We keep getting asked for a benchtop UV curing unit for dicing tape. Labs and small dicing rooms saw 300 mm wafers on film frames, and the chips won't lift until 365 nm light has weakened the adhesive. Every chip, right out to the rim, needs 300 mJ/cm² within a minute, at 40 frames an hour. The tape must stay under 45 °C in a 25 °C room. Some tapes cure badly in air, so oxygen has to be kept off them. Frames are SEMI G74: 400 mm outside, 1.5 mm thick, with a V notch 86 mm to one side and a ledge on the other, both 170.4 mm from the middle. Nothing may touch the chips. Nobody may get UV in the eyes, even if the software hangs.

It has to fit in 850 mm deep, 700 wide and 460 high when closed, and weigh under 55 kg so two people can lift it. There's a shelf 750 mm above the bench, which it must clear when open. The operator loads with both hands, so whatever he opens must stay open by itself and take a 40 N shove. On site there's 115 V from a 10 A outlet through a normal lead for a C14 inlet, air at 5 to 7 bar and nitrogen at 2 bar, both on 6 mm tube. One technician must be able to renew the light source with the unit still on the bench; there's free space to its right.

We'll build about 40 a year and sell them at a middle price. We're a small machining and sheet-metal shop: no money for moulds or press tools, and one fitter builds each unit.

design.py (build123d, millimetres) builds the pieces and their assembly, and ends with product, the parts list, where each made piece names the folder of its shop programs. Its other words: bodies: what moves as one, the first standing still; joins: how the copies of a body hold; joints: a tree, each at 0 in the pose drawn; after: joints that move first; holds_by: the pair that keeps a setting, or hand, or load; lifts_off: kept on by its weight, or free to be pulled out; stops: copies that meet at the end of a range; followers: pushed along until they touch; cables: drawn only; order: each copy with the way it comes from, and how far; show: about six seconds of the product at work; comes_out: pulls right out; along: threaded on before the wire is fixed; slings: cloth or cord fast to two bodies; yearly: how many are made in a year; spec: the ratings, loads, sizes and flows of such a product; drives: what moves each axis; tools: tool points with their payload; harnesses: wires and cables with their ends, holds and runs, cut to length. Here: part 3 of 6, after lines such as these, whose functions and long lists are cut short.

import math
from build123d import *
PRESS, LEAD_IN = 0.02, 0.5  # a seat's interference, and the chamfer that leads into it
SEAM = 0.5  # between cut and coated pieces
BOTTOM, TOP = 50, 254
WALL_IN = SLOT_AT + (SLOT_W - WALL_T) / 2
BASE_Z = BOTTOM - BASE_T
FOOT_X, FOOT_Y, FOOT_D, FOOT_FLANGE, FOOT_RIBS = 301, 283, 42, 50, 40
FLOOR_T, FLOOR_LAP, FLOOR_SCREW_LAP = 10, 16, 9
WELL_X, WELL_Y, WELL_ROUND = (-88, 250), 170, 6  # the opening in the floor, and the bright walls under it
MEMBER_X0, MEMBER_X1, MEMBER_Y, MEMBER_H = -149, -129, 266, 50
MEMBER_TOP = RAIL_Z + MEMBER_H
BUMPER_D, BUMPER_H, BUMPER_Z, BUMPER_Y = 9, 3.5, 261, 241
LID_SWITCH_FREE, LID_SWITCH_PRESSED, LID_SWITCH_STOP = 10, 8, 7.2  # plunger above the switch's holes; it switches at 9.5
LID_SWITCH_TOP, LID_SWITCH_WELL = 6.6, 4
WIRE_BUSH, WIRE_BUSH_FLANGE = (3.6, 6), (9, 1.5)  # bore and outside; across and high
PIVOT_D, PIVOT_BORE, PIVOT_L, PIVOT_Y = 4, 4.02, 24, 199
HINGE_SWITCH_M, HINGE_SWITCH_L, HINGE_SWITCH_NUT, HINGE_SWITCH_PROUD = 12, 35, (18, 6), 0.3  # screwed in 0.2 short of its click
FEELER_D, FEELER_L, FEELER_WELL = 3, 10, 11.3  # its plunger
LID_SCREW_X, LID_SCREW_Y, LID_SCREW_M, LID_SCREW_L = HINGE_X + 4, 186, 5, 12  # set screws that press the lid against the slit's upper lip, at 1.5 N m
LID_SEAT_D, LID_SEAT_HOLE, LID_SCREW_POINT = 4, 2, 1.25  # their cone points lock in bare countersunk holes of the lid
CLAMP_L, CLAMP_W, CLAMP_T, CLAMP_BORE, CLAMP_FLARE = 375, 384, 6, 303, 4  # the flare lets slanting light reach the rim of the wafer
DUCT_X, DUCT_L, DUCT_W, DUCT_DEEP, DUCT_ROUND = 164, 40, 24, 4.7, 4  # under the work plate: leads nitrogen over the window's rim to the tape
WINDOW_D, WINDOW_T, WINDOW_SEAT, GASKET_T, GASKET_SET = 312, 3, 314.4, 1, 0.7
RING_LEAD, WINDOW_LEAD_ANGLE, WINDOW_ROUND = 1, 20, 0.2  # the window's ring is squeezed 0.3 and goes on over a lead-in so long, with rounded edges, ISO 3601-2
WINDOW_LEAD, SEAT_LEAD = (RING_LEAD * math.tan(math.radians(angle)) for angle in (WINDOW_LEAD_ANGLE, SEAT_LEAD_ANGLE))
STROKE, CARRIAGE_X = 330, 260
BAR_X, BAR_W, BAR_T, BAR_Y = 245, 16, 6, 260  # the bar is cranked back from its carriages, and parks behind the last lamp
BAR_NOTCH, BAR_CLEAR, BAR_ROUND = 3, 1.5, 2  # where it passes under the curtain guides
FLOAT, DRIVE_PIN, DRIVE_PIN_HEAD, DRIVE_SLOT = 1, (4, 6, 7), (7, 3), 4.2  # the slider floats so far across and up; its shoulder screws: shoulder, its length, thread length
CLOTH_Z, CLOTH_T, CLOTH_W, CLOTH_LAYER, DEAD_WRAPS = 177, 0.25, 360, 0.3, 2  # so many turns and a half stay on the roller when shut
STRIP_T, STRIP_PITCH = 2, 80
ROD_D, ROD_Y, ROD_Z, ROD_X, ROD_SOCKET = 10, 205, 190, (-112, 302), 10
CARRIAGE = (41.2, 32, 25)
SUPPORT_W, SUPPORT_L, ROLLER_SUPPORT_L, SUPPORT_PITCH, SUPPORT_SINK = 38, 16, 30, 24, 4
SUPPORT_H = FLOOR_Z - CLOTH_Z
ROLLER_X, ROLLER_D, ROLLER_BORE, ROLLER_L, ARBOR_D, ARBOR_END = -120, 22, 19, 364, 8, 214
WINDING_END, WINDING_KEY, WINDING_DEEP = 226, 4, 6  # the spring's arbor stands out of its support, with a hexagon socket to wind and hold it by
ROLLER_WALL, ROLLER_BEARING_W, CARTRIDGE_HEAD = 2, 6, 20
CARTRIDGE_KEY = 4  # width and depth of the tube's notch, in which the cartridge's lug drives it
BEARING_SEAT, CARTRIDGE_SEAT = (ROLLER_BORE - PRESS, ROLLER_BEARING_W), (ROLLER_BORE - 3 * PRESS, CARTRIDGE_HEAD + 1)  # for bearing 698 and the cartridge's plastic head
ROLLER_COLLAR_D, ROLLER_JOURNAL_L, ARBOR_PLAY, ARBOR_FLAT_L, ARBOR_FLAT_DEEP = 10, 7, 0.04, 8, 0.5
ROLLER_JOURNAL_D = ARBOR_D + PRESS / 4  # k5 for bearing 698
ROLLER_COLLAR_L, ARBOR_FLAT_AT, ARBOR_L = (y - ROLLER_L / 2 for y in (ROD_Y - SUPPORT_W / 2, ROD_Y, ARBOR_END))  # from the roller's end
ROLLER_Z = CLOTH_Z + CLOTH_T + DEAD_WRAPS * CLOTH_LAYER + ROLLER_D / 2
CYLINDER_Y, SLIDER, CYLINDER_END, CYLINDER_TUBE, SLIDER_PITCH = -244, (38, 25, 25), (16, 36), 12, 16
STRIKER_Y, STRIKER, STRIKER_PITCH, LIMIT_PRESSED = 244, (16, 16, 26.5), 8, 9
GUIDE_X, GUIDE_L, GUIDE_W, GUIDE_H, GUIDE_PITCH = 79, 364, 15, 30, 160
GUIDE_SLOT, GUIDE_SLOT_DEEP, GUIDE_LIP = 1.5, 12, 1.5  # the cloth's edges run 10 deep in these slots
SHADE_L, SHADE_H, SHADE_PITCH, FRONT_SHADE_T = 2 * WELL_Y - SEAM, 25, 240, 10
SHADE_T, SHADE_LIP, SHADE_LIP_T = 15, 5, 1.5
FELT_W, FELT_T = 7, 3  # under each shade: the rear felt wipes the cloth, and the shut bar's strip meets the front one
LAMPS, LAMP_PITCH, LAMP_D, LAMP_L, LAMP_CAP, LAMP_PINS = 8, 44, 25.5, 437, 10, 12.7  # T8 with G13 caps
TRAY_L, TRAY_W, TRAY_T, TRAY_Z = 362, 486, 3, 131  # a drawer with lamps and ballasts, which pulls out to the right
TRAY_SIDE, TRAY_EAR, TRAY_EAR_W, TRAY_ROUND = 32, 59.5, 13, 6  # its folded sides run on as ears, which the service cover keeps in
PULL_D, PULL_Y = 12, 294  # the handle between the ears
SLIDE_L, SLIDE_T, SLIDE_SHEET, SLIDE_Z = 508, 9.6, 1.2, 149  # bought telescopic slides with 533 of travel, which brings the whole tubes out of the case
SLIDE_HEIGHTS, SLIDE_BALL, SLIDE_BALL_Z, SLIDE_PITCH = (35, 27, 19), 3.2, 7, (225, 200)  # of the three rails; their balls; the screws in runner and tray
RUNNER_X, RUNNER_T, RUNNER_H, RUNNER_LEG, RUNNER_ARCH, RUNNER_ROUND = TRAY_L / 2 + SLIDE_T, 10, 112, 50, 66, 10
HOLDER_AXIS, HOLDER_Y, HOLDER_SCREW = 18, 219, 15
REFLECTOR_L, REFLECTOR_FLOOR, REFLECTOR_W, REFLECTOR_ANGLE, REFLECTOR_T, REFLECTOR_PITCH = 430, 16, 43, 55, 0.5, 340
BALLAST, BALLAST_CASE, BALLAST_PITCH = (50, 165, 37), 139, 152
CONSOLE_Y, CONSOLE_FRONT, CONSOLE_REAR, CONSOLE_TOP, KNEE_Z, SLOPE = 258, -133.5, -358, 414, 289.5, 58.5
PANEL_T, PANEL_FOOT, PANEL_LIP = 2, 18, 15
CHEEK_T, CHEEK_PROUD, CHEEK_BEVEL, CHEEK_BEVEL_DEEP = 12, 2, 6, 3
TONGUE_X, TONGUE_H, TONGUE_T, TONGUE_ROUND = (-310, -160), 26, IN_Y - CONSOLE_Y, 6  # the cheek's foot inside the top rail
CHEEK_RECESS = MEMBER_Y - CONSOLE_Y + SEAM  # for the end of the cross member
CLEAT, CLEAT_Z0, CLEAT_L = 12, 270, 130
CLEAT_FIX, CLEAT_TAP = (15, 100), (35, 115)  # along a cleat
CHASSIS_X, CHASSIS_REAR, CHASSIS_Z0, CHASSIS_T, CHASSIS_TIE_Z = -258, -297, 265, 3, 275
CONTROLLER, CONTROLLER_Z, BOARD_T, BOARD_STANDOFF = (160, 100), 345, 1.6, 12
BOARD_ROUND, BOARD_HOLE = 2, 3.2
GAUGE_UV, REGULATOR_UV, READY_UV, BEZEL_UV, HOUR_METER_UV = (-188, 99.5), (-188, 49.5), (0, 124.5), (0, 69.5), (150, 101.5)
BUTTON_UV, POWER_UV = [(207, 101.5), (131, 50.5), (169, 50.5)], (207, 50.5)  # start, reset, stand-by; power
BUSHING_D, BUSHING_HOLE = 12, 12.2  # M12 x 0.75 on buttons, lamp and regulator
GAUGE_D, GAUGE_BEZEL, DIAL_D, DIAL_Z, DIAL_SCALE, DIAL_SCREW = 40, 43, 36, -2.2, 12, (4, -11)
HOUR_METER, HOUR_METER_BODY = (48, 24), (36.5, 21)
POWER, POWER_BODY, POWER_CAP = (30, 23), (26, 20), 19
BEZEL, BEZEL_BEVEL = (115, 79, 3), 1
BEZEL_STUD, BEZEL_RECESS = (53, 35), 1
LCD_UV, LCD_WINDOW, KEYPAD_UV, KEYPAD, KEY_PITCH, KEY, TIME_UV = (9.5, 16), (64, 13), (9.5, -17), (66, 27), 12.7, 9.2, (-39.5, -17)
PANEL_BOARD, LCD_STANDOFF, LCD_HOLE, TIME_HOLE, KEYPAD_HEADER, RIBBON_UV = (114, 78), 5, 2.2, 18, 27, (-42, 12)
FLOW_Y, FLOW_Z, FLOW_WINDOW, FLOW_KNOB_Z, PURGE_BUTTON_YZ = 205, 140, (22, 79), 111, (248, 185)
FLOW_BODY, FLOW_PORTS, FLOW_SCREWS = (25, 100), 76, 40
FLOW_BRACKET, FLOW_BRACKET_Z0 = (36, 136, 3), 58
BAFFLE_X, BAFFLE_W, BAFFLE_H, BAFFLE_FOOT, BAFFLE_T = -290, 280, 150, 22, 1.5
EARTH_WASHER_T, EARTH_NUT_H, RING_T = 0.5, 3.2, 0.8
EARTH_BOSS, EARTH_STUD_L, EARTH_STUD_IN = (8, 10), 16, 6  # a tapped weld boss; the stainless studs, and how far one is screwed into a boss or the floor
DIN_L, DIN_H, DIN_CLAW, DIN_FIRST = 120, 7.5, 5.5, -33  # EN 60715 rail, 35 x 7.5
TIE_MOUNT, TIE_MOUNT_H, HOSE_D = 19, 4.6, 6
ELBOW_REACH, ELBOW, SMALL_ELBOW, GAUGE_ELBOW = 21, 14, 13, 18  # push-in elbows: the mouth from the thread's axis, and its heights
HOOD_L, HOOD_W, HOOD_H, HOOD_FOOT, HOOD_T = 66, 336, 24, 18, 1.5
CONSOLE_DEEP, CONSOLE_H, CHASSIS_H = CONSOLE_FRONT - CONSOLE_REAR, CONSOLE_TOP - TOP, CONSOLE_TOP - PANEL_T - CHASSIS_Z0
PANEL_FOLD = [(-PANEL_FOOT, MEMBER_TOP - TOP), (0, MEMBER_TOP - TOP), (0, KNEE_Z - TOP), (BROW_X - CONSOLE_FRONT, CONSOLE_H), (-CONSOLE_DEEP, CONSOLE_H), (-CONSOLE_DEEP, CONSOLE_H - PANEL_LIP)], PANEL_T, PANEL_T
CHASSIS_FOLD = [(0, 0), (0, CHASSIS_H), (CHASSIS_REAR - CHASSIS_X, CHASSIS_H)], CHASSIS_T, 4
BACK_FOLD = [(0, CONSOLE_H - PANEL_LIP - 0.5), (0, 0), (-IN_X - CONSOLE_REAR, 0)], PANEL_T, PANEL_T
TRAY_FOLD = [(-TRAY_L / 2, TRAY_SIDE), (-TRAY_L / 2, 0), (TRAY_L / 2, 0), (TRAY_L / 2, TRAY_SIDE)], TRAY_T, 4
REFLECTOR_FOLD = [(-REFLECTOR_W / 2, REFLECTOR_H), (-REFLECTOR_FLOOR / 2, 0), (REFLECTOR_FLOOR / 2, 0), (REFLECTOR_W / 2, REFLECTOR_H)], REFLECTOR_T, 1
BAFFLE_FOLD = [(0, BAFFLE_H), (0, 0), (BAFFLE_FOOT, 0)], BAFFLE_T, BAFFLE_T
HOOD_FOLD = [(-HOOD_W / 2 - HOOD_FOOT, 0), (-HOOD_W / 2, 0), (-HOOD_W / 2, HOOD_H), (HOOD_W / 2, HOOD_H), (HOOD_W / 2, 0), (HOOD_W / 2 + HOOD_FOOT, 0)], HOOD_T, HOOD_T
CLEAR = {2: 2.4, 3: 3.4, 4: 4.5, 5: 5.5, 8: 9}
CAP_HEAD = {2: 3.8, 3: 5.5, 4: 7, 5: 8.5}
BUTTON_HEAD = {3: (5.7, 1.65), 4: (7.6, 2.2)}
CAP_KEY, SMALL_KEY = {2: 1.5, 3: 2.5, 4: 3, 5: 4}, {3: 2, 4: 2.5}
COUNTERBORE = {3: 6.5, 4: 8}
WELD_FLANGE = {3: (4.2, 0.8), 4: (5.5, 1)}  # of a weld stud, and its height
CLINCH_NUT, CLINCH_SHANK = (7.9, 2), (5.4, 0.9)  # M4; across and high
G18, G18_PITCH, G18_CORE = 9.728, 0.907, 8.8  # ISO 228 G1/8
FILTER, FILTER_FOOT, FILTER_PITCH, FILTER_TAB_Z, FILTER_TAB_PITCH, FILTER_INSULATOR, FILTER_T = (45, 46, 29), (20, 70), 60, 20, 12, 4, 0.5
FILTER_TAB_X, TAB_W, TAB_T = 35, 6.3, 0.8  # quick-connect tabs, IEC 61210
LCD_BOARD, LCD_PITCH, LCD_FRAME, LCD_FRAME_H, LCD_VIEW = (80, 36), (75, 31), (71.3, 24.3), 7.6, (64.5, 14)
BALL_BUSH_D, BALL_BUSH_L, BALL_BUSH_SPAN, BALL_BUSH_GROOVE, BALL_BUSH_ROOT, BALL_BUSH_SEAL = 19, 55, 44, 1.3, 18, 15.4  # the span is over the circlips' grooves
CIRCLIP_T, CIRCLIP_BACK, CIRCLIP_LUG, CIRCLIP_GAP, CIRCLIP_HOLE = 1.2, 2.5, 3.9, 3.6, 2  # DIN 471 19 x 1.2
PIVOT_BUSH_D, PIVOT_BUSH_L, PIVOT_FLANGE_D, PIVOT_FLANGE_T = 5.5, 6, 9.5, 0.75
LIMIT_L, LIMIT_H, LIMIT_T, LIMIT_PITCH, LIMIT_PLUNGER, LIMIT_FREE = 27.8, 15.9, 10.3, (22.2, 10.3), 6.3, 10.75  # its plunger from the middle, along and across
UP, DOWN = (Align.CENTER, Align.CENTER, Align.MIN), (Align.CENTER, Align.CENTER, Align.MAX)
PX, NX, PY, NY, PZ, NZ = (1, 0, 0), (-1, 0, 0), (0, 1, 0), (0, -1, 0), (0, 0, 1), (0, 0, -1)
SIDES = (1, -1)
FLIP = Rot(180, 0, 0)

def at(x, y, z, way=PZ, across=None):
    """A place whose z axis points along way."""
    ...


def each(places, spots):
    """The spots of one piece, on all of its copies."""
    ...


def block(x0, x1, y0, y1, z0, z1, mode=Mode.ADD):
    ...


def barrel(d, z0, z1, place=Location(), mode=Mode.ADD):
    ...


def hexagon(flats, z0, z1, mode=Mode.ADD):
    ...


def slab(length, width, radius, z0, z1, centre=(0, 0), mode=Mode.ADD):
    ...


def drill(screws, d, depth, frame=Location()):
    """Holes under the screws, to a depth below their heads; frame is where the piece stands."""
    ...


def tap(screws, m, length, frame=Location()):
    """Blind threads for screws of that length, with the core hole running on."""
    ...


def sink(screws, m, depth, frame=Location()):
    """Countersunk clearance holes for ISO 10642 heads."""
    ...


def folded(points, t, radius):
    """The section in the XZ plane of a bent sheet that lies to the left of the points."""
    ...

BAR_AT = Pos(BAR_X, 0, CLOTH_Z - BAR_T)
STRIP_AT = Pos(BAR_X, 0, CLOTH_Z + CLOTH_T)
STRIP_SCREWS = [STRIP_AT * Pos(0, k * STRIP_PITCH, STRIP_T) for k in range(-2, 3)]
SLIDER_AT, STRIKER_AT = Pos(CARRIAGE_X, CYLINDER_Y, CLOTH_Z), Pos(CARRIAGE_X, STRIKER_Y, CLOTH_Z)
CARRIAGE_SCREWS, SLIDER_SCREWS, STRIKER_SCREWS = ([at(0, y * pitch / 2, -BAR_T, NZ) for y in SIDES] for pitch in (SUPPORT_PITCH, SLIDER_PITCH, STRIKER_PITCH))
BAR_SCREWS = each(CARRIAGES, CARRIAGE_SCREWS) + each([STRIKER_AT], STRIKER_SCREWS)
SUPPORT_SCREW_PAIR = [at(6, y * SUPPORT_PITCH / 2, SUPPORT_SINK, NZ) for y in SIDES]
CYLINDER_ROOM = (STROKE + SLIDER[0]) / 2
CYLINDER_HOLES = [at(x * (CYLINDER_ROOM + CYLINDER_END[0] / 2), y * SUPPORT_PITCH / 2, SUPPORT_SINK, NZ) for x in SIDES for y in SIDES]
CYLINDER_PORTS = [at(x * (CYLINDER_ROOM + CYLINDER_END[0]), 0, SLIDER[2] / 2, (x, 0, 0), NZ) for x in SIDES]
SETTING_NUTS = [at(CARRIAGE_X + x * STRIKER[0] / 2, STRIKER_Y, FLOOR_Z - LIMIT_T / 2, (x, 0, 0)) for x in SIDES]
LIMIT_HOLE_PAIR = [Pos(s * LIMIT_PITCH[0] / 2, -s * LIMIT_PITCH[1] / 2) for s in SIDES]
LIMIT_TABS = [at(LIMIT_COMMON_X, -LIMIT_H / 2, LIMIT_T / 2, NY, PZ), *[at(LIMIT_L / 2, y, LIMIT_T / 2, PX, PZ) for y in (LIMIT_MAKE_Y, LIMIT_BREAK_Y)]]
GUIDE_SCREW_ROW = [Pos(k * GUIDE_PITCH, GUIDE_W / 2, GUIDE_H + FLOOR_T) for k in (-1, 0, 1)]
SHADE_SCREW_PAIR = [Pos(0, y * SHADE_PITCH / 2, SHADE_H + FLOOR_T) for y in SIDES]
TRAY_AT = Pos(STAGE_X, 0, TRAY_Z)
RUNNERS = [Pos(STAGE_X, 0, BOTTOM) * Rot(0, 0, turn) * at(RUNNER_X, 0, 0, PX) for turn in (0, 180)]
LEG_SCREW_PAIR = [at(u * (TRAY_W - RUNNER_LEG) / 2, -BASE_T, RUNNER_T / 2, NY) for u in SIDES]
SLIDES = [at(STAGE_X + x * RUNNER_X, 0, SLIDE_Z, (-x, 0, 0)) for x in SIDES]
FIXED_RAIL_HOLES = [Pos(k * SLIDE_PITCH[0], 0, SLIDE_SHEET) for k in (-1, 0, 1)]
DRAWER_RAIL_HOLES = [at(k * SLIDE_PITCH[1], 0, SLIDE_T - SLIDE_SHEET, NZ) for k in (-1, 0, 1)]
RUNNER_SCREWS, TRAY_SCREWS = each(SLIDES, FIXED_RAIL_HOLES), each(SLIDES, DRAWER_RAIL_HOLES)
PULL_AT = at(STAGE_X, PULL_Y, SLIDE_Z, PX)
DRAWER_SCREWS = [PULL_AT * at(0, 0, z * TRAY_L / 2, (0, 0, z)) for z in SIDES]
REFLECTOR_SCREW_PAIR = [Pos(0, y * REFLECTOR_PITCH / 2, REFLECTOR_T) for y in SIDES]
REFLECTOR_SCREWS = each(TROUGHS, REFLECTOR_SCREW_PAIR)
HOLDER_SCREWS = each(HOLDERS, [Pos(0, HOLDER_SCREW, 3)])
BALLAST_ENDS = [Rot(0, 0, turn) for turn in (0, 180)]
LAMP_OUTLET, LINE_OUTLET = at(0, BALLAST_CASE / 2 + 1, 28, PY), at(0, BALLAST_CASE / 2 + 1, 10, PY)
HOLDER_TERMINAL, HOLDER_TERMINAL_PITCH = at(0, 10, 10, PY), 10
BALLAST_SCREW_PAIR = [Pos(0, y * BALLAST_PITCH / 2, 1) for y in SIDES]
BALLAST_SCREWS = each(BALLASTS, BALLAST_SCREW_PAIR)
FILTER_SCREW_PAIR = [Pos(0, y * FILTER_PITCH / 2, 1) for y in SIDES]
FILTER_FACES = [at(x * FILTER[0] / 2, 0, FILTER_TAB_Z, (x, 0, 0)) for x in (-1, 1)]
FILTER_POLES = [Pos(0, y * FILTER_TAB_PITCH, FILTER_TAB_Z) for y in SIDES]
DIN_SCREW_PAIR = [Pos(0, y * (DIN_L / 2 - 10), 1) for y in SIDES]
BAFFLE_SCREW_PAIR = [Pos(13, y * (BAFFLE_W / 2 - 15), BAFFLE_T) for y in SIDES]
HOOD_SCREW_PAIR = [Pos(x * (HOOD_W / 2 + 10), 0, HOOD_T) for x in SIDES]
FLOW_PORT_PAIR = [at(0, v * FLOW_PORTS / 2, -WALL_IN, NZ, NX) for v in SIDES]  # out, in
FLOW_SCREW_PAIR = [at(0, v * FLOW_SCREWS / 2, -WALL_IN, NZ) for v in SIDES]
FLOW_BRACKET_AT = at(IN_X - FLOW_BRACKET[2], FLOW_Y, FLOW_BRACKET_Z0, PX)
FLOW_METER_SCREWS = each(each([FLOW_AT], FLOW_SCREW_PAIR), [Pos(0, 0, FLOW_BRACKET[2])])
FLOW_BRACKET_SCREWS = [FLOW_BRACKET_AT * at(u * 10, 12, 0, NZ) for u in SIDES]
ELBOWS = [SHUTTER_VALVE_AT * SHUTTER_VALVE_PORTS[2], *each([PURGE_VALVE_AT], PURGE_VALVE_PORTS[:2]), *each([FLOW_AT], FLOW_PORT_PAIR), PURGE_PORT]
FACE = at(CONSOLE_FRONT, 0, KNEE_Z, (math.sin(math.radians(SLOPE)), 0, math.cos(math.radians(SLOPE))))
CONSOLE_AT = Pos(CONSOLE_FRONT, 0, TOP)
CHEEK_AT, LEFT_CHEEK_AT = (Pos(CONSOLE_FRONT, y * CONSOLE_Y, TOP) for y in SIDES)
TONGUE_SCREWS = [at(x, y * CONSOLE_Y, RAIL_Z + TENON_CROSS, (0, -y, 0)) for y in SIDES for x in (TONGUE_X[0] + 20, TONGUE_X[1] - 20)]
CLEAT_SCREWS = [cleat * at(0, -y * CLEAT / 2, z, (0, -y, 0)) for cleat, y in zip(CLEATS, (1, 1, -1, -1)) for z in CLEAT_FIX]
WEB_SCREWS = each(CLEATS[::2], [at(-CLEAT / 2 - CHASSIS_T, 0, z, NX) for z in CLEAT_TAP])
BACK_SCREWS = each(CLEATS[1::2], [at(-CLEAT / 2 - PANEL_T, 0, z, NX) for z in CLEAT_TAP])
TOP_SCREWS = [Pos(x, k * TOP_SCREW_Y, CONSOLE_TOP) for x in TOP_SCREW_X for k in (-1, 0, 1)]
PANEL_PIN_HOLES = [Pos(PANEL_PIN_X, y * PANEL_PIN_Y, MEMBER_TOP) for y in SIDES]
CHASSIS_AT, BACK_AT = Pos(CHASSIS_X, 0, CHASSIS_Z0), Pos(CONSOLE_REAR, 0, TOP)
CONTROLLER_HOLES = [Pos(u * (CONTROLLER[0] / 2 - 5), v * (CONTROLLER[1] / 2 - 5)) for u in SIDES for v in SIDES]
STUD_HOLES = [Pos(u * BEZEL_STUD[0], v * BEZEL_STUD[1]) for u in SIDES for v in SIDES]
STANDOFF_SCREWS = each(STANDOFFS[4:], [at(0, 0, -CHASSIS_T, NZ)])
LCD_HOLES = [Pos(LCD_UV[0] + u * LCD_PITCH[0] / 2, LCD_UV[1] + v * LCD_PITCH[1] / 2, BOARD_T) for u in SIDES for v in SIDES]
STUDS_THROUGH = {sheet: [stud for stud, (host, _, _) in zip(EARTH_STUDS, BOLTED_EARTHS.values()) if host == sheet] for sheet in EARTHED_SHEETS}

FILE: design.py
def make_window():
    with BuildPart() as window:
        barrel(WINDOW_D, 0, WINDOW_T)
        top = window.faces().sort_by(Axis.Z)[-1]
        chamfer(top.edges(), WINDOW_LEAD, RING_LEAD, reference=top)
        fillet(window.edges().filter_by(GeomType.CIRCLE), WINDOW_ROUND)
    return window.part


def make_window_gasket():
    with BuildPart() as gasket:
        barrel(WINDOW_D + 1, 0, GASKET_T)
        barrel(CLAMP_BORE, 0, GASKET_T, mode=Mode.SUBTRACT)
    return gasket.part


def make_upper_gasket():
    whole = make_window_gasket()
    with BuildPart() as gasket:  # open at the duct
        add(whole)
        block(0, WINDOW_D, -DUCT_W / 2, DUCT_W / 2, 0, GASKET_T, Mode.SUBTRACT)
    return gasket.part


# Shutter
def make_curtain():
    with BuildPart() as cloth:
        block(0, BAR_X + BAR_W / 2 - ROLLER_X, -CLOTH_W / 2, CLOTH_W / 2, 0, CLOTH_T)
        drill(STRIP_SCREWS, CLEAR[3], 5, Pos(ROLLER_X, 0, CLOTH_Z))
        for k in range(2 * DEAD_WRAPS, -1, -1):  # half turns, inward to the one that is bonded to the roller
            inner, side = (ROLLER_D + k * CLOTH_LAYER) / 2, Align.MIN if k % 2 else Align.MAX
            with BuildSketch(Plane.XZ):
                with Locations((0, ROLLER_Z - CLOTH_Z + k % 2 * CLOTH_LAYER / 2)):
                    Circle(inner + CLOTH_T)
                    Circle(inner, mode=Mode.SUBTRACT)
                    Rectangle(ROLLER_D, 2 * ROLLER_D, align=(side, Align.CENTER), mode=Mode.INTERSECT)
            extrude(amount=CLOTH_W / 2, both=True)
    return cloth.part


def make_draw_bar():
    lead, ear = CARRIAGE_X - BAR_X, ROD_Y - CARRIAGE[1] / 2
    with BuildPart() as bar:
        with BuildSketch() as outline:
            half = [(-BAR_W / 2, -BAR_Y), (lead + BAR_W / 2, -BAR_Y), (lead + BAR_W / 2, -ear), (BAR_W / 2, -ear)]
            Polygon(*half, *[(x, -y) for x, y in reversed(half)], align=None)
            fillet(outline.vertices(), BAR_ROUND)
            with Locations((lead, CYLINDER_Y)), GridLocations(0, SLIDER_PITCH, 1, 2):
                SlotOverall(DRIVE_PIN[0] + 2 * FLOAT, DRIVE_SLOT, rotation=90, mode=Mode.SUBTRACT)
        extrude(amount=BAR_T)
        for y in SIDES:
            block(-BAR_W, BAR_W, y * (WELL_Y - BAR_CLEAR), y * (WELL_Y + GUIDE_W + BAR_CLEAR), BAR_T - BAR_NOTCH, BAR_T, Mode.SUBTRACT)
        for z in (0, BAR_T - FLOAT):
            block(-BAR_W, lead + BAR_W, -BAR_Y, CYLINDER_Y + SLIDER[1] / 2 + BAR_CLEAR, z, z + FLOAT, Mode.SUBTRACT)
        sink(BAR_SCREWS, 3, BAR_T, BAR_AT)
        drill(STRIP_SCREWS, 3, 10, BAR_AT)
    return bar.part


def make_clamp_strip():
    with BuildPart() as strip:
        Box(BAR_W, 2 * (WELL_Y - BAR_CLEAR), STRIP_T, align=UP)
        sink(STRIP_SCREWS, 3, STRIP_T, STRIP_AT)
    return strip.part


def make_carriage():
    with BuildPart() as carriage:
        Box(*CARRIAGE, align=UP)
        drill([at(CARRIAGE[0] / 2, 0, ROD_Z - CLOTH_Z, PX)], BALL_BUSH_D, CARRIAGE[0])
        tap(CARRIAGE_SCREWS, 3, 12)
    return carriage.part


def make_striker():
    with BuildPart() as striker:
        Box(*STRIKER, align=UP)
        tap(STRIKER_SCREWS, 3, 12)
        drill(SETTING_NUTS[:1], 3, STRIKER[0], STRIKER_AT)
    return striker.part


def support_blank(length):
    block(0, length, -SUPPORT_W / 2, SUPPORT_W / 2, 0, SUPPORT_H)
    drill([at(0, 0, ROD_Z - CLOTH_Z, NX)], ROD_D, ROD_SOCKET + 0.2)
    drill(SUPPORT_SCREW_PAIR, CLEAR[4], SUPPORT_H)
    drill(each(SUPPORT_SCREW_PAIR, [FLIP]), COUNTERBORE[4], SUPPORT_SINK)


def make_rod_support():
    with BuildPart() as support:
        support_blank(SUPPORT_L)
    return support.part


def make_roller_support():
    x, z = ROD_X[0] + ROD_SOCKET - ROLLER_X, ROLLER_Z - CLOTH_Z
    with BuildPart() as support:
        support_blank(ROLLER_SUPPORT_L)
        drill([at(x, SUPPORT_W / 2, z, PY)], ARBOR_D, SUPPORT_W)
        drill([at(x, 0, 0, NZ)], 4, z)
    return support.part


def make_roller_tube():
    with BuildPart() as tube:
        barrel(ROLLER_D, -ROLLER_L / 2, ROLLER_L / 2)
        barrel(ROLLER_D - 2 * ROLLER_WALL, -ROLLER_L / 2, ROLLER_L / 2, mode=Mode.SUBTRACT)
        drill([at(0, 0, -ROLLER_L / 2, NZ)], *BEARING_SEAT)
        drill([at(0, 0, ROLLER_L / 2)], *CARTRIDGE_SEAT)
        chamfer([end.inner_wires()[0].edge() for end in tube.faces().filter_by(Axis.Z) if abs(end.center().Z) > ROLLER_L / 2 - 1], LEAD_IN)
        with BuildSketch(Plane(at(0, 0, ROLLER_L / 2, PX))):
            SlotOverall(2 * CARTRIDGE_KEY, CARTRIDGE_KEY, rotation=90)
        extrude(amount=ROLLER_D, mode=Mode.SUBTRACT)
    return tube.part


def arbor_flat(z):
    block(-ARBOR_D, ARBOR_D, ARBOR_D / 2 - ARBOR_FLAT_DEEP, ARBOR_D, z - ARBOR_FLAT_L / 2, z + ARBOR_FLAT_L / 2, Mode.SUBTRACT)


def make_roller_pin():
    with BuildPart() as pin:
        barrel(ROLLER_JOURNAL_D, 0, ROLLER_JOURNAL_L)
        barrel(ROLLER_COLLAR_D, -ROLLER_COLLAR_L, 0)
        barrel(ARBOR_D - ARBOR_PLAY, -ARBOR_L, -ROLLER_COLLAR_L)
        chamfer(pin.edges().group_by(Axis.Z)[0] + pin.edges().group_by(Axis.Z)[-1], LEAD_IN)
        arbor_flat(-ARBOR_FLAT_AT)
    return pin.part


def make_curtain_guide():
    with BuildPart() as guide:
        block(-GUIDE_L / 2, GUIDE_L / 2, 0, GUIDE_W, 0, GUIDE_H)
        block(-GUIDE_L / 2, GUIDE_L / 2, 0, GUIDE_SLOT_DEEP, GUIDE_LIP, GUIDE_LIP + GUIDE_SLOT, Mode.SUBTRACT)
        tap(GUIDE_SCREW_ROW, 3, 16)
    return guide.part


def make_light_shade():
    with BuildPart() as shade:
        Box(SHADE_T, SHADE_L, SHADE_H, align=UP)
        block(0, SHADE_T / 2 + SHADE_LIP, -SHADE_L / 2, SHADE_L / 2, 0, SHADE_LIP_T)
        tap(SHADE_SCREW_PAIR, 3, 16)
    return shade.part


def make_front_shade():
    with BuildPart() as shade:
        Box(FRONT_SHADE_T, SHADE_L, SHADE_H, align=UP)
        tap(SHADE_SCREW_PAIR, 3, 16)
    return shade.part


def make_shade_felt():
    with BuildPart() as felt:
        Box(FELT_W, 2 * WELL_Y, FELT_T, align=UP)
    return felt.part


# Lamp house
def make_lamp_tray():
    with BuildPart() as tray:
        extrude(Pos(0, TRAY_W / 2 + TRAY_EAR) * folded(*TRAY_FOLD), TRAY_W + TRAY_EAR, dir=NY)
        slab(TRAY_L - 2 * TRAY_EAR_W, 2 * TRAY_EAR, TRAY_ROUND, 0, TRAY_T, (0, TRAY_W / 2 + TRAY_EAR), Mode.SUBTRACT)
        drill(BALLAST_SCREWS + TRAY_SCREWS, 4, 6, TRAY_AT)
        drill(REFLECTOR_SCREWS + HOLDER_SCREWS, 3, 6, TRAY_AT)
        drill(DRAWER_SCREWS + STUDS_THROUGH["Lamp tray-1"], CLEAR[4], TRAY_T, TRAY_AT)
    return tray.part


def make_drawer_handle():
    with BuildPart() as handle:
        Cylinder(PULL_D / 2, TRAY_L - 2 * TRAY_T)
        tap(DRAWER_SCREWS, 4, 12, PULL_AT)
    return handle.part


def make_reflector():
    with BuildPart() as trough:
        extrude(folded(*REFLECTOR_FOLD), REFLECTOR_L / 2, both=True)
        drill(REFLECTOR_SCREW_PAIR, CLEAR[3], REFLECTOR_T)
    return trough.part


def make_tray_runner():
    with BuildPart() as runner:  # its arch passes the cooling air
        with BuildSketch():
            Rectangle(TRAY_W, RUNNER_H, align=(Align.CENTER, Align.MIN))
            RectangleRounded(TRAY_W - 2 * RUNNER_LEG, 2 * RUNNER_ARCH, RUNNER_ROUND, mode=Mode.SUBTRACT)
        extrude(amount=RUNNER_T)
        tap(LEG_SCREW_PAIR, 4, 12)
        drill(each(SLIDES[:1], FIXED_RAIL_HOLES), 4, SLIDE_SHEET + RUNNER_T, RUNNERS[0])
    return runner.part


def make_light_baffle():
    with BuildPart() as baffle:
        extrude(folded(*BAFFLE_FOLD), BAFFLE_W / 2, both=True)
        drill(BAFFLE_SCREW_PAIR, CLEAR[4], BAFFLE_T)
    return baffle.part


def make_intake_hood():
    with BuildPart() as hood:  # keeps the light from the intake, and leads its air over the ballasts
        extrude(folded(*HOOD_FOLD), HOOD_L / 2, both=True)
        drill(HOOD_SCREW_PAIR, CLEAR[4], HOOD_T)
    return hood.part


def make_flow_meter_bracket():
    width, height, t = FLOW_BRACKET
    with BuildPart() as bracket:
        slab(width, height, 3, 0, t, (0, height / 2))
        drill(FLOW_METER_SCREWS + FLOW_BRACKET_SCREWS, CLEAR[4], t, FLOW_BRACKET_AT)
        drill(each(ELBOWS[3:5], [FLIP]), 18, t, FLOW_BRACKET_AT)
    return bracket.part


# Console
def make_console_panel():
    with BuildPart() as panel:
        extrude(folded(*PANEL_FOLD), CONSOLE_Y - SEAM, both=True)
        with BuildSketch(Plane(CONSOLE_AT.inverse() * FACE)):
            with Locations(*BUTTON_UV, READY_UV, REGULATOR_UV):
                Circle(BUSHING_HOLE / 2)
            with Locations(GAUGE_UV):
                Circle(GAUGE_D / 2 + 0.2)
            for uv, (width, height) in ((HOUR_METER_UV, HOUR_METER_BODY), (POWER_UV, POWER_BODY)):
                with Locations(uv):
                    Rectangle(width + 0.4, height + 0.4)
            with Locations(BEZEL_UV):
                with Locations(LCD_UV):
                    RectangleRounded(LCD_FRAME[0] + 2, LCD_FRAME[1] + 2, 1)
                with Locations(KEYPAD_UV):
                    RectangleRounded(KEYPAD[0] + 2, KEYPAD[1] + 2, 1)
                with Locations(TIME_UV):
                    Circle(BUSHING_HOLE / 2)
                with Locations(*STUD_HOLES):
                    Circle(2.3)
        extrude(amount=-PANEL_T, mode=Mode.SUBTRACT)
        drill(TOP_SCREWS + each(PANEL_PIN_HOLES, [FLIP]), CLEAR[3], PANEL_T, CONSOLE_AT)
    return panel.part


def cheek_outline():
    rear, top = -CONSOLE_DEEP - CHEEK_PROUD, CONSOLE_H + CHEEK_PROUD
    knee = KNEE_Z - TOP + CHEEK_PROUD * math.tan(math.radians(90 - SLOPE) / 2)
    brow = CHEEK_PROUD - (top - knee) / math.tan(math.radians(SLOPE))
    with BuildSketch(Plane.XZ, mode=Mode.PRIVATE) as outline:
        Polygon((rear, 0), (CHEEK_PROUD, 0), (CHEEK_PROUD, knee), (brow, top), (rear, top), align=None)
    return outline.sketch


def cheek_recess():
    with BuildSketch(Plane.XZ, mode=Mode.PRIVATE) as recess:
        RectangleRounded(2 * (CONSOLE_FRONT - MEMBER_X0 + 4), 2 * (MEMBER_TOP - TOP + SEAM), 3.5)
    return recess.sketch


def make_right_cheek():
    x0, x1 = (x - CONSOLE_FRONT for x in TONGUE_X)
    with BuildPart() as cheek:
        extrude(cheek_outline(), -CHEEK_T)
        outside = cheek.faces().sort_by(Axis.Y)[-1]
        chamfer(outside.edges().sort_by(Axis.Z)[1:], CHEEK_BEVEL, CHEEK_BEVEL_DEEP, reference=outside)
        with BuildSketch(Plane.XZ) as tongue:
            with Locations(((x0 + x1) / 2, 0)):
                Rectangle(x1 - x0, TONGUE_H, align=(Align.CENTER, Align.MAX))
                Rectangle(x1 - x0 + 3 * TONGUE_ROUND, TONGUE_ROUND, align=(Align.CENTER, Align.MIN))
            fillet(tongue.vertices().filter_by_position(Axis.X, x0 - 1, x1 + 1), TONGUE_ROUND)
        extrude(amount=-TONGUE_T)
        extrude(cheek_recess(), -CHEEK_RECESS, mode=Mode.SUBTRACT)
        drill(TONGUE_SCREWS[:2], CLEAR[4], CHEEK_T, CHEEK_AT)
        tap(CLEAT_SCREWS[:4], 4, 20, CHEEK_AT)
    return cheek.part


def make_left_cheek():
    right = make_right_cheek()
    with BuildPart() as cheek:
        add(right)
        mirror(about=Plane.XZ, mode=Mode.REPLACE)
    return cheek.part


def make_cleat():
    with BuildPart() as cleat:
        Box(CLEAT, CLEAT, CLEAT_L, align=UP)
        drill([at(0, CLEAT / 2, z, PY) for z in CLEAT_FIX], CLEAR[4], CLEAT)
        drill([at(CLEAT / 2, 0, z, PX) for z in CLEAT_TAP], 4, CLEAT)
    return cleat.part


def make_console_chassis():
    with BuildPart() as chassis:
        extrude(folded(*CHASSIS_FOLD), CONSOLE_Y - SEAM, both=True)
        with BuildSketch(Plane.YZ):  # hand holes for wires and hoses
            with Locations(*[(y * 165, CONTROLLER_Z - CHASSIS_Z0) for y in SIDES]):
                RectangleRounded(130, 80, 10)
        extrude(amount=-CHASSIS_T, mode=Mode.SUBTRACT)
        drill(WEB_SCREWS + STUDS_THROUGH["Console chassis-1"], CLEAR[4], CHASSIS_T, CHASSIS_AT)
        drill(STANDOFF_SCREWS, CLEAR[3], CHASSIS_T, CHASSIS_AT)
        drill(TOP_SCREWS, 3, 6, CHASSIS_AT)
    return chassis.part


def make_console_back():
    with BuildPart() as back:
        extrude(folded(*BACK_FOLD), CONSOLE_Y - SEAM, both=True)
        drill(BACK_SCREWS + STUDS_THROUGH["Console back-1"], CLEAR[4], PANEL_T, BACK_AT)
    return back.part


def make_bezel():
    width, height, t = BEZEL
    with BuildPart() as bezel:
        slab(width, height, 1.5, 0, t)
        chamfer(bezel.edges().group_by(Axis.Z)[-1], BEZEL_BEVEL)
        slab(*LCD_WINDOW, 2, 0, t, LCD_UV, Mode.SUBTRACT)
        slab(LCD_FRAME[0] + 2, LCD_FRAME[1] + 2, 2, 0, BEZEL_RECESS, LCD_UV, Mode.SUBTRACT)
        slab(KEYPAD[0] + 0.4, KEYPAD[1] + 0.4, 2, 0, t, KEYPAD_UV, Mode.SUBTRACT)
        drill([Pos(*TIME_UV, t)], BUSHING_HOLE, t)
    return bezel.part


def make_panel_board():
    with BuildPart() as board:
        slab(*PANEL_BOARD, BOARD_ROUND, 0, BOARD_T)
        drill(each(STUD_HOLES, [FLIP]), BOARD_HOLE, BOARD_T)
        drill(LCD_HOLES, LCD_HOLE, BOARD_T)
        drill([Pos(*TIME_UV, BOARD_T)], TIME_HOLE, BOARD_T)
    return board.part


def make_controller_board():
    with BuildPart() as board:
        slab(*CONTROLLER, BOARD_ROUND, 0, BOARD_T)
        drill(each(CONTROLLER_HOLES, [FLIP]), BOARD_HOLE, BOARD_T)
    return board.part


# Bought: fasteners
def make_cap_screw(m, length):  # ISO 4762
    with BuildPart() as screw:
        barrel(CAP_HEAD[m], 0, m)
        chamfer(screw.edges().group_by(Axis.Z)[-1], 0.1 * m)
        barrel(m, -length, 0)
        hexagon(CAP_KEY[m], 0.45 * m, m, Mode.SUBTRACT)
    return screw.part


def make_button_screw(m, length):  # ISO 7380
    d, h = BUTTON_HEAD[m]
    with BuildPart() as screw:
        with BuildSketch(Plane.XZ):
            with BuildLine():
                Polyline((0.4 * m, h), (0, h), (0, -length), (m / 2, -length), (m / 2, 0), (d / 2, 0), (d / 2, 0.15 * h))
                RadiusArc((0.4 * m, h), (d / 2, 0.15 * h), 1.1 * m)
            make_face()
        revolve(axis=Axis.Z)
        hexagon(SMALL_KEY[m], 0.4 * h, h, Mode.SUBTRACT)
    return screw.part


def make_sunk_screw(m, length):  # ISO 10642
    with BuildPart() as screw:
        Cone(m / 2, 1.12 * m, 0.62 * m, align=DOWN)
        barrel(m, -length, 0)
        hexagon(SMALL_KEY[m], -0.44 * m, 0, Mode.SUBTRACT)
    return screw.part


def make_hexagon_screw(m, length, flats, height):  # ISO 4017
    with BuildPart() as screw:
        hexagon(flats, 0, height)
        barrel(m, -length, 0)
    return screw.part


def make_set_screw(m, length):  # ISO 4026
    with BuildPart() as screw:
        barrel(m, -length, 0)
        chamfer(screw.edges().group_by(Axis.Z)[0], 0.12 * m)
        hexagon(m / 2, -0.58 * m, 0, Mode.SUBTRACT)
    return screw.part


def make_cone_point_screw():  # ISO 4027
    cone = (LID_SCREW_M - LID_SCREW_POINT) / 2
    with BuildPart() as screw:
        barrel(LID_SCREW_M, -LID_SCREW_L, 0)
        chamfer(screw.edges().group_by(Axis.Z)[0], cone)
        hexagon(LID_SCREW_M / 2, -0.58 * LID_SCREW_M, 0, Mode.SUBTRACT)
    return screw.part


def make_nut(m, flats, height):
    with BuildPart() as nut:
        hexagon(flats, 0, height)
        barrel(m, 0, height, mode=Mode.SUBTRACT)
    return nut.part


def make_lock_nut():  # ISO 10511 M4
    with BuildPart() as nut:
        hexagon(7, 0, 3.2)
        with Locations((0, 0, 3.2)):
            Cone(3.3, 2.8, 1.8, align=UP)
        barrel(4, 0, 5, mode=Mode.SUBTRACT)
    return nut.part


def make_toothed_washer():  # DIN 6798 A 4.3, pressed flat
    with BuildPart() as washer:
        barrel(8, 0, EARTH_WASHER_T)
        barrel(4.3, 0, EARTH_WASHER_T, mode=Mode.SUBTRACT)
        with PolarLocations(4, 11):
            Box(2, 0.6, EARTH_WASHER_T, align=UP, mode=Mode.SUBTRACT)
    return washer.part


def make_dowel(d, length):  # ISO 2338
    with BuildPart() as pin:
        barrel(d, 0, length)
        chamfer(pin.edges().filter_by(GeomType.CIRCLE), 0.1 * d)
    return pin.part


def make_ring(bore, d, width):
    with BuildPart() as ring:
        barrel(d, 0, width)
        barrel(bore, 0, width, mode=Mode.SUBTRACT)
    return ring.part


def make_o_ring(bore, cord):
    with BuildPart() as ring:
        Torus((bore + cord) / 2, cord / 2)
    return ring.part


def make_circlip():
    inner = BALL_BUSH_ROOT / 2
    with BuildPart() as clip:
        with BuildSketch():
            with Locations((-0.2 * CIRCLIP_BACK, 0)):  # it thins toward its lugs
                Circle(inner + 0.8 * CIRCLIP_BACK)
            Rectangle(2 * inner, CIRCLIP_GAP + 2 * CIRCLIP_LUG, align=(Align.MIN, Align.CENTER))
            Circle(inner + CIRCLIP_LUG, mode=Mode.INTERSECT)
            Circle(inner, mode=Mode.SUBTRACT)
            Rectangle(2 * inner, CIRCLIP_GAP, align=(Align.MIN, Align.CENTER), mode=Mode.SUBTRACT)
            with Locations((inner + 0.4 * CIRCLIP_LUG, 0)), GridLocations(0, CIRCLIP_GAP + CIRCLIP_LUG, 1, 2):
                Circle(CIRCLIP_HOLE / 2, mode=Mode.SUBTRACT)
        extrude(amount=CIRCLIP_T)
    return clip.part


def make_weld_stud(m, length):  # ISO 13918 PT
    d, h = WELD_FLANGE[m]
    with BuildPart() as stud:
        barrel(d, -h, 0)
        barrel(m, -length, 0)
    return stud.part


def make_earth_boss():
    d, h = EARTH_BOSS
    with BuildPart() as boss:
        barrel(d, 0, h)
        tap([Pos(0, 0, h)], 4, EARTH_STUD_IN)
    return boss.part


def make_clinch_nut():
    with BuildPart() as nut:
        barrel(CLINCH_NUT[0], 0, CLINCH_NUT[1])
        barrel(CLINCH_SHANK[0], -CLINCH_SHANK[1], 0)
        Hole(2)
    return nut.part

def make_shoulder_screw():
    (d, length, thread_length), (head, height) = DRIVE_PIN, DRIVE_PIN_HEAD
    with BuildPart() as screw:
        barrel(head, length, length + height)
        chamfer(screw.edges().group_by(Axis.Z)[-1], 0.3)
        barrel(d, 0, length)
        barrel(3, -thread_length, 0)
        hexagon(2, length + height / 2, length + height, Mode.SUBTRACT)
    return screw.part


def make_wire_bush():
    with BuildPart() as bush:
        barrel(WIRE_BUSH_FLANGE[0], 0, WIRE_BUSH_FLANGE[1])
        barrel(WIRE_BUSH[1], -FLOOR_T - 1, 0)
        Hole(WIRE_BUSH[0] / 2)
    return bush.part


def make_foot():
    with BuildPart() as foot:
        barrel(FOOT_D, 0, BASE_Z)
        fillet(foot.edges().group_by(Axis.Z)[-1], 3)
        with Locations((0, 0, 6)), PolarLocations(FOOT_D / 2, FOOT_RIBS):
            Box(2, 1.4, BASE_Z - 11, align=UP, mode=Mode.SUBTRACT)
        barrel(FOOT_FLANGE, 0, 6)
        barrel(8, -12, 0)
    return foot.part


def make_pivot_bush():
    with BuildPart() as bush:
        barrel(PIVOT_BUSH_D, PIVOT_FLANGE_T - PIVOT_BUSH_L, 0)
        chamfer(bush.edges().group_by(Axis.Z)[0], 0.3)
        barrel(PIVOT_FLANGE_D, 0, PIVOT_FLANGE_T)
        drill([Pos(0, 0, PIVOT_FLANGE_T)], PIVOT_D, PIVOT_BUSH_L)
    return bush.part


def make_bumper():
    radius = BUMPER_H / 2 + BUMPER_D ** 2 / (8 * BUMPER_H)
    with BuildPart() as bumper:
        with Locations((0, 0, BUMPER_H - radius)):
            Sphere(radius)
        split(bisect_by=Plane.XY)
    return bumper.part


# Bought: shutter drive and switches
def make_cylinder_body():
    with BuildPart() as body:
        barrel(CYLINDER_TUBE, -CYLINDER_ROOM, CYLINDER_ROOM, at(0, 0, SLIDER[2] / 2, PX))
        with Locations(*[(x * (CYLINDER_ROOM + CYLINDER_END[0] / 2), 0) for x in SIDES]):
            Box(*CYLINDER_END, SUPPORT_H, align=UP)
        drill(CYLINDER_HOLES, CLEAR[4], SUPPORT_H)
        drill(each(CYLINDER_HOLES, [FLIP]), COUNTERBORE[4], SUPPORT_SINK)
        drill(CYLINDER_PORTS, 5, 6)
    return body.part


def make_cylinder_slider():
    with BuildPart() as slider:
        Box(*SLIDER, align=UP)
        chamfer(slider.edges().filter_by(Axis.X), 1)
        drill([at(SLIDER[0] / 2, 0, SLIDER[2] / 2, PX)], CYLINDER_TUBE + 0.1, SLIDER[0])
        drill(SLIDER_SCREWS, 3, 15)
    return slider.part


def make_spring_cartridge():
    with BuildPart() as case:
        barrel(ROLLER_D, 0, 3)
        barrel(ROLLER_BORE, -CARTRIDGE_HEAD, 0)
        barrel(17, -200, -CARTRIDGE_HEAD)
        Box(ROLLER_D / 2 - 0.3, CARTRIDGE_KEY - 0.1, CARTRIDGE_KEY / 2, align=(Align.MIN, Align.CENTER, Align.MAX))
        barrel(ARBOR_D + 0.1, -190, 3, mode=Mode.SUBTRACT)
    return case.part


def make_spring_arbor():
    tip = WINDING_END - ROLLER_L / 2
    with BuildPart() as arbor:
        barrel(ARBOR_D, -189.8, tip)
        chamfer(arbor.edges().group_by(Axis.Z)[-1], LEAD_IN)
        arbor_flat(ARBOR_FLAT_AT)
        hexagon(WINDING_KEY, tip - WINDING_DEEP, tip, Mode.SUBTRACT)
    return arbor.part


def make_ball_bush():
    with BuildPart() as bush:
        barrel(BALL_BUSH_D, 0, BALL_BUSH_L)
        chamfer(bush.edges().filter_by(GeomType.CIRCLE), 0.02 * BALL_BUSH_D)
        with Locations(*[(0, 0, (BALL_BUSH_L + z * (BALL_BUSH_SPAN - BALL_BUSH_GROOVE)) / 2) for z in SIDES]):
            Cylinder(BALL_BUSH_D, BALL_BUSH_GROOVE, mode=Mode.SUBTRACT)
            Cylinder(BALL_BUSH_ROOT / 2, BALL_BUSH_GROOVE)
        drill([FLIP, Pos(0, 0, BALL_BUSH_L)], BALL_BUSH_SEAL, 0.03 * BALL_BUSH_D)
        barrel(ROD_D + 0.04, 0, BALL_BUSH_L, mode=Mode.SUBTRACT)
    return bush.part


def make_limit_switch():
    with BuildPart() as body:
        slab(LIMIT_L, LIMIT_H, 1, 0, LIMIT_T)
        drill(each(LIMIT_HOLE_PAIR, [FLIP]), 3.1, LIMIT_T)
        drill([at(LIMIT_PLUNGER, LIMIT_H / 2, LIMIT_T / 2, PY)], 3.4, 6)
        with Locations(*LIMIT_TABS):
            Box(4.8, 0.5, 8, align=UP)
        drill(each(LIMIT_TABS, [at(0, 0.25, 5, PY)]), 1.6, 0.5)
    return body.part


def make_limit_switch_plunger():
    with BuildPart() as plunger:
        barrel(3.2, -6, 0, at(LIMIT_PLUNGER, LIMIT_FREE, LIMIT_T / 2, PY))
        fillet(plunger.edges().group_by(Axis.Y)[-1], 1)
    return plunger.part


def make_lid_switch():
    with BuildPart() as body:
        block(-9.9, 9.9, -2.9, LID_SWITCH_TOP, 0, 6.4)
        drill([Pos(x * 4.75, 0, 6.4) for x in SIDES], 2.35, 6.4)
        drill([at(-2.5, LID_SWITCH_TOP, 3.2, PY)], 2.6, LID_SWITCH_WELL)
        for x in (-8, 0, 8):
            block(x - 0.25, x + 0.25, -6.5, -2.9, 2, 4.4)
    return body.part


def make_lid_switch_plunger():
    with BuildPart() as plunger:
        barrel(2.5, LID_SWITCH_TOP - LID_SWITCH_WELL - LID_SWITCH_STOP, 0)
    return plunger.part


def make_plunger_switch(length):
    with BuildPart() as body:
        barrel(HINGE_SWITCH_M, 0, length)
        drill([FLIP], FEELER_D + 0.1, FEELER_WELL)
        solder_tags(length + 6, (-3, 3))
    return body.part


def make_switch_plunger():
    with BuildPart() as plunger:
        Sphere(FEELER_D / 2)
        barrel(FEELER_D, 0, FEELER_L)
    return plunger.part


# Bought: drawer slides
def slide_channel(height, web, lip):
    """One rail, from the back of its web to the edges of its flanges."""
    half = height / 2
    block(-SLIDE_L / 2, SLIDE_L / 2, -half, half, web, lip)
    block(-SLIDE_L / 2, SLIDE_L / 2, SLIDE_SHEET - half, half - SLIDE_SHEET, web + math.copysign(SLIDE_SHEET, lip - web), lip, Mode.SUBTRACT)


def ball_rows(heights, x0, x1, mode=Mode.ADD):
    for y in SIDES:
        barrel(SLIDE_BALL, x0, x1, at(0, y * (sum(heights) / 4 - SLIDE_SHEET / 2), SLIDE_BALL_Z, PX, PZ), mode)


def make_slide_fixed_rail():
    with BuildPart() as rail:
        slide_channel(SLIDE_HEIGHTS[0], 0, 8.8)
        ball_rows(SLIDE_HEIGHTS[:2], -SLIDE_L, SLIDE_L, Mode.SUBTRACT)
        drill(FIXED_RAIL_HOLES, CLEAR[4], SLIDE_SHEET)
    return rail.part


def make_slide_middle_rail():
    with BuildPart() as rail:
        slide_channel(SLIDE_HEIGHTS[1], 4, 8.8)
        ball_rows(SLIDE_HEIGHTS[:2], -SLIDE_L / 2, 0)
        ball_rows(SLIDE_HEIGHTS[1:], 0, SLIDE_L / 2)
        drill(each(FIXED_RAIL_HOLES, [FLIP]), 10, SLIDE_T)  # the screws pass here
    return rail.part


def make_slide_drawer_rail():
    with BuildPart() as rail:
        slide_channel(SLIDE_HEIGHTS[2], SLIDE_T, 5.6)
        ball_rows(SLIDE_HEIGHTS[1:], -SLIDE_L, SLIDE_L, Mode.SUBTRACT)
        drill(DRAWER_RAIL_HOLES, CLEAR[4], SLIDE_SHEET)
    return rail.part


# Bought: lamps and power
def make_lamp_tube():
    with BuildPart() as tube:
        Cylinder(LAMP_D / 2, LAMP_L - 2 * LAMP_CAP)
        fillet(tube.edges().filter_by(GeomType.CIRCLE), 1)
    return tube.part


def make_lamp_cap():  # IEC 60061 G13
    with BuildPart() as cap:
        barrel(LAMP_D - 0.5, -LAMP_CAP, 0)
        chamfer(cap.edges().group_by(Axis.Z)[-1], 1)
        with GridLocations(LAMP_PINS, 0, 2, 1):
            Cylinder(1.2, 7, align=UP)
    return cap.part


def make_lamp_holder():
    mouth = at(0, 0, HOLDER_AXIS, NY)
    with BuildPart() as holder:
        block(-13, 13, 0, 10, 0, HOLDER_AXIS)
        barrel(26, -10, 0, mouth)
        block(-13, 13, 10, 20, 0, 3)
        drill([mouth], LAMP_PINS + 2.4, 7.5)
        block(-1.5, 1.5, 0, 7.5, HOLDER_AXIS, HOLDER_AXIS + 14, Mode.SUBTRACT)
        drill([Pos(0, HOLDER_SCREW, 3)], CLEAR[3], 3)
        drill([HOLDER_TERMINAL * Pos(x * HOLDER_TERMINAL_PITCH / 2, 0) for x in SIDES], 3, 6)  # push-in terminals
    return holder.part


def make_ballast():
    width, length, height = BALLAST
    with BuildPart() as ballast:
        Box(width, BALLAST_CASE, height, align=UP)
        fillet(ballast.edges().filter_by(Axis.Y).group_by(Axis.Z)[-1], 3)
        Box(width, length, 1, align=UP)
        drill(BALLAST_SCREW_PAIR, CLEAR[4], 1)
        with Locations(*each(BALLAST_ENDS, [LAMP_OUTLET]), LINE_OUTLET):  # bushings of the leads
            Box(16, 7, 1, align=DOWN)
    return ballast.part


def filter_room(mode):
    """The inside of the can, with an insulator through each end."""
    slab(FILTER[0] - 2 * FILTER_T, FILTER[1] - 2 * FILTER_T, 3 - FILTER_T, 1, FILTER[2] - FILTER_T, mode=mode)
    with BuildSketch(*[Plane(face).offset(-FILTER_T) for face in FILTER_FACES], mode=Mode.PRIVATE) as insulators:
        RectangleRounded(3 * FILTER_TAB_PITCH, 10, 2)
    extrude(insulators.sketch, FILTER_T + FILTER_INSULATOR, mode=mode)


def filter_earth_tab(mode):
    w, t = TAB_W / 2, TAB_T / 2
    block(-FILTER_TAB_X, -FILTER[0] / 3, -w, w, FILTER_TAB_Z - t, FILTER_TAB_Z + t, mode=mode)
    block(-FILTER[0] / 3 - TAB_T, -FILTER[0] / 3, -w, w, 1, FILTER_TAB_Z, mode=mode)


def make_line_filter():
    with BuildPart() as can:
        slab(*FILTER[:2], 3, 0, FILTER[2])
        slab(*FILTER_FOOT, 6, 0, 1)
        drill(FILTER_SCREW_PAIR, CLEAR[4], 1)
        filter_room(Mode.SUBTRACT)
        filter_earth_tab(Mode.ADD)
    return can.part


def make_filter_potting():
    with BuildPart() as potting:  # round the choke and the capacitors
        filter_room(Mode.ADD)
        filter_earth_tab(Mode.SUBTRACT)
        with Locations(*FILTER_POLES):
            Box(2 * FILTER_TAB_X, TAB_W, TAB_T, mode=Mode.SUBTRACT)
    return potting.part


def make_filter_terminal():
    with BuildPart() as pole:  # from its line tab through the choke's winding to its load tab
        Box(2 * FILTER_TAB_X, TAB_W, TAB_T)
    return pole.part


def make_din_rail():
    with BuildPart() as rail:
        extrude(folded([(-17.5, DIN_H - 1), (-13.5, DIN_H - 1), (-13.5, 0), (13.5, 0), (13.5, DIN_H - 1), (17.5, DIN_H - 1)], 1, 0.8), DIN_L / 2, both=True)
        drill(DIN_SCREW_PAIR, CLEAR[4], 1)
    return rail.part


def rail_mouth(device, side):
    _, height, _, _, shoulder = device
    return at(0, side * height / 2, 0.55 * shoulder + DIN_CLAW, (0, side, 0))


def make_rail_device(device, ways):
    width, height, depth, nose, shoulder = device
    with BuildPart() as case:
        Box(width, height, shoulder + DIN_CLAW, align=UP)
        Box(width, nose, depth + DIN_CLAW, align=UP)
        Box(width, 32, DIN_CLAW, align=UP, mode=Mode.SUBTRACT)
        block(-width, width, -17.6, 17.6, DIN_CLAW - 1.2, DIN_CLAW, Mode.SUBTRACT)
        for k in range(ways):
            with Locations(*[Pos((k + 0.5) * width / ways - width / 2, 0) * rail_mouth(device, side) for side in SIDES]):
                Box(3.6, 8, 16, mode=Mode.SUBTRACT)
    return case.part


def make_tie_mount():
    with BuildPart() as mount:
        slab(TIE_MOUNT, TIE_MOUNT, 1.5, 0, 1.6)
        slab(10, 10, 1, 0, TIE_MOUNT_H)
        block(-2, 2, -5, 5, 1.6, TIE_MOUNT_H - 1.2, Mode.SUBTRACT)
    return mount.part


# Bought: air and nitrogen
def make_elbow(thread, length, flats, axis, bore):
    """A push-in elbow for 6 mm tube; a negative length is a female thread."""
    mouth = at(ELBOW_REACH, 0, axis, PX)
    with BuildPart() as elbow:
        hexagon(flats, 0, axis - 9)
        barrel(flats - 1, 0, axis)
        barrel(12.8, -27.4, -2.5, mouth)
        barrel(10.5, -2.5, 0, mouth)
        barrel(thread, -length, 0, mode=Mode.ADD if length > 0 else Mode.SUBTRACT)
        barrel(bore, -8, axis, mode=Mode.SUBTRACT)
        drill([mouth], 6, 17)
        drill([mouth], 4.5, 23.5)
    return elbow.part


def make_throttle_elbow():
    elbow = make_elbow(G18, 6, 13, ELBOW, 4.2)
    with BuildPart() as throttle:
        add(elbow)
        barrel(5, ELBOW + 4, ELBOW + 12)
        barrel(9, ELBOW + 12, ELBOW + 16)  # the needle's knob
    return throttle.part


def make_silencer():
    with BuildPart() as silencer:
        barrel(G18, -6, 0)
        hexagon(12, 0, 4)
        with Locations((0, 0, 4)):
            Cone(5, 3.5, 12, align=UP)
        barrel(5, -6, 12, mode=Mode.SUBTRACT)
    return silencer.part


def make_bulkhead():
    with BuildPart() as union:
        hexagon(17, 0, 4)
        barrel(14, -24, 0)
        barrel(10.5, -28, 9)
        barrel(4.5, -28, 9, mode=Mode.SUBTRACT)
        drill([at(0, 0, 9), at(0, 0, -28, NZ)], 6, 17)
    return union.part


def make_flow_meter():
    knob, reach = FLOW_KNOB_Z - FLOW_Z, FLOW_PORTS / 2
    with BuildPart() as meter:
        Box(*FLOW_BODY, WALL_IN, align=DOWN)
        barrel(8, -reach - 3, reach + 3, at(0, 0, -8, PY), Mode.SUBTRACT)
        drill(FLOW_PORT_PAIR, G18, 8)
        drill(FLOW_PORT_PAIR, 5, WALL_IN - 8)
        drill(FLOW_SCREW_PAIR, 4, 8)
        drill([Pos(0, knob)], 6, 6)
        for k in range(9):
            left, right = (-6, 3) if k % 5 == 0 else (-5, 1)
            block(left, right, 30 - 4.3 * k, 30.6 - 4.3 * k, -0.3, 0, Mode.SUBTRACT)
    return meter.part


def make_flow_float():
    with BuildPart() as ball:
        Sphere(3.98)
    return ball.part
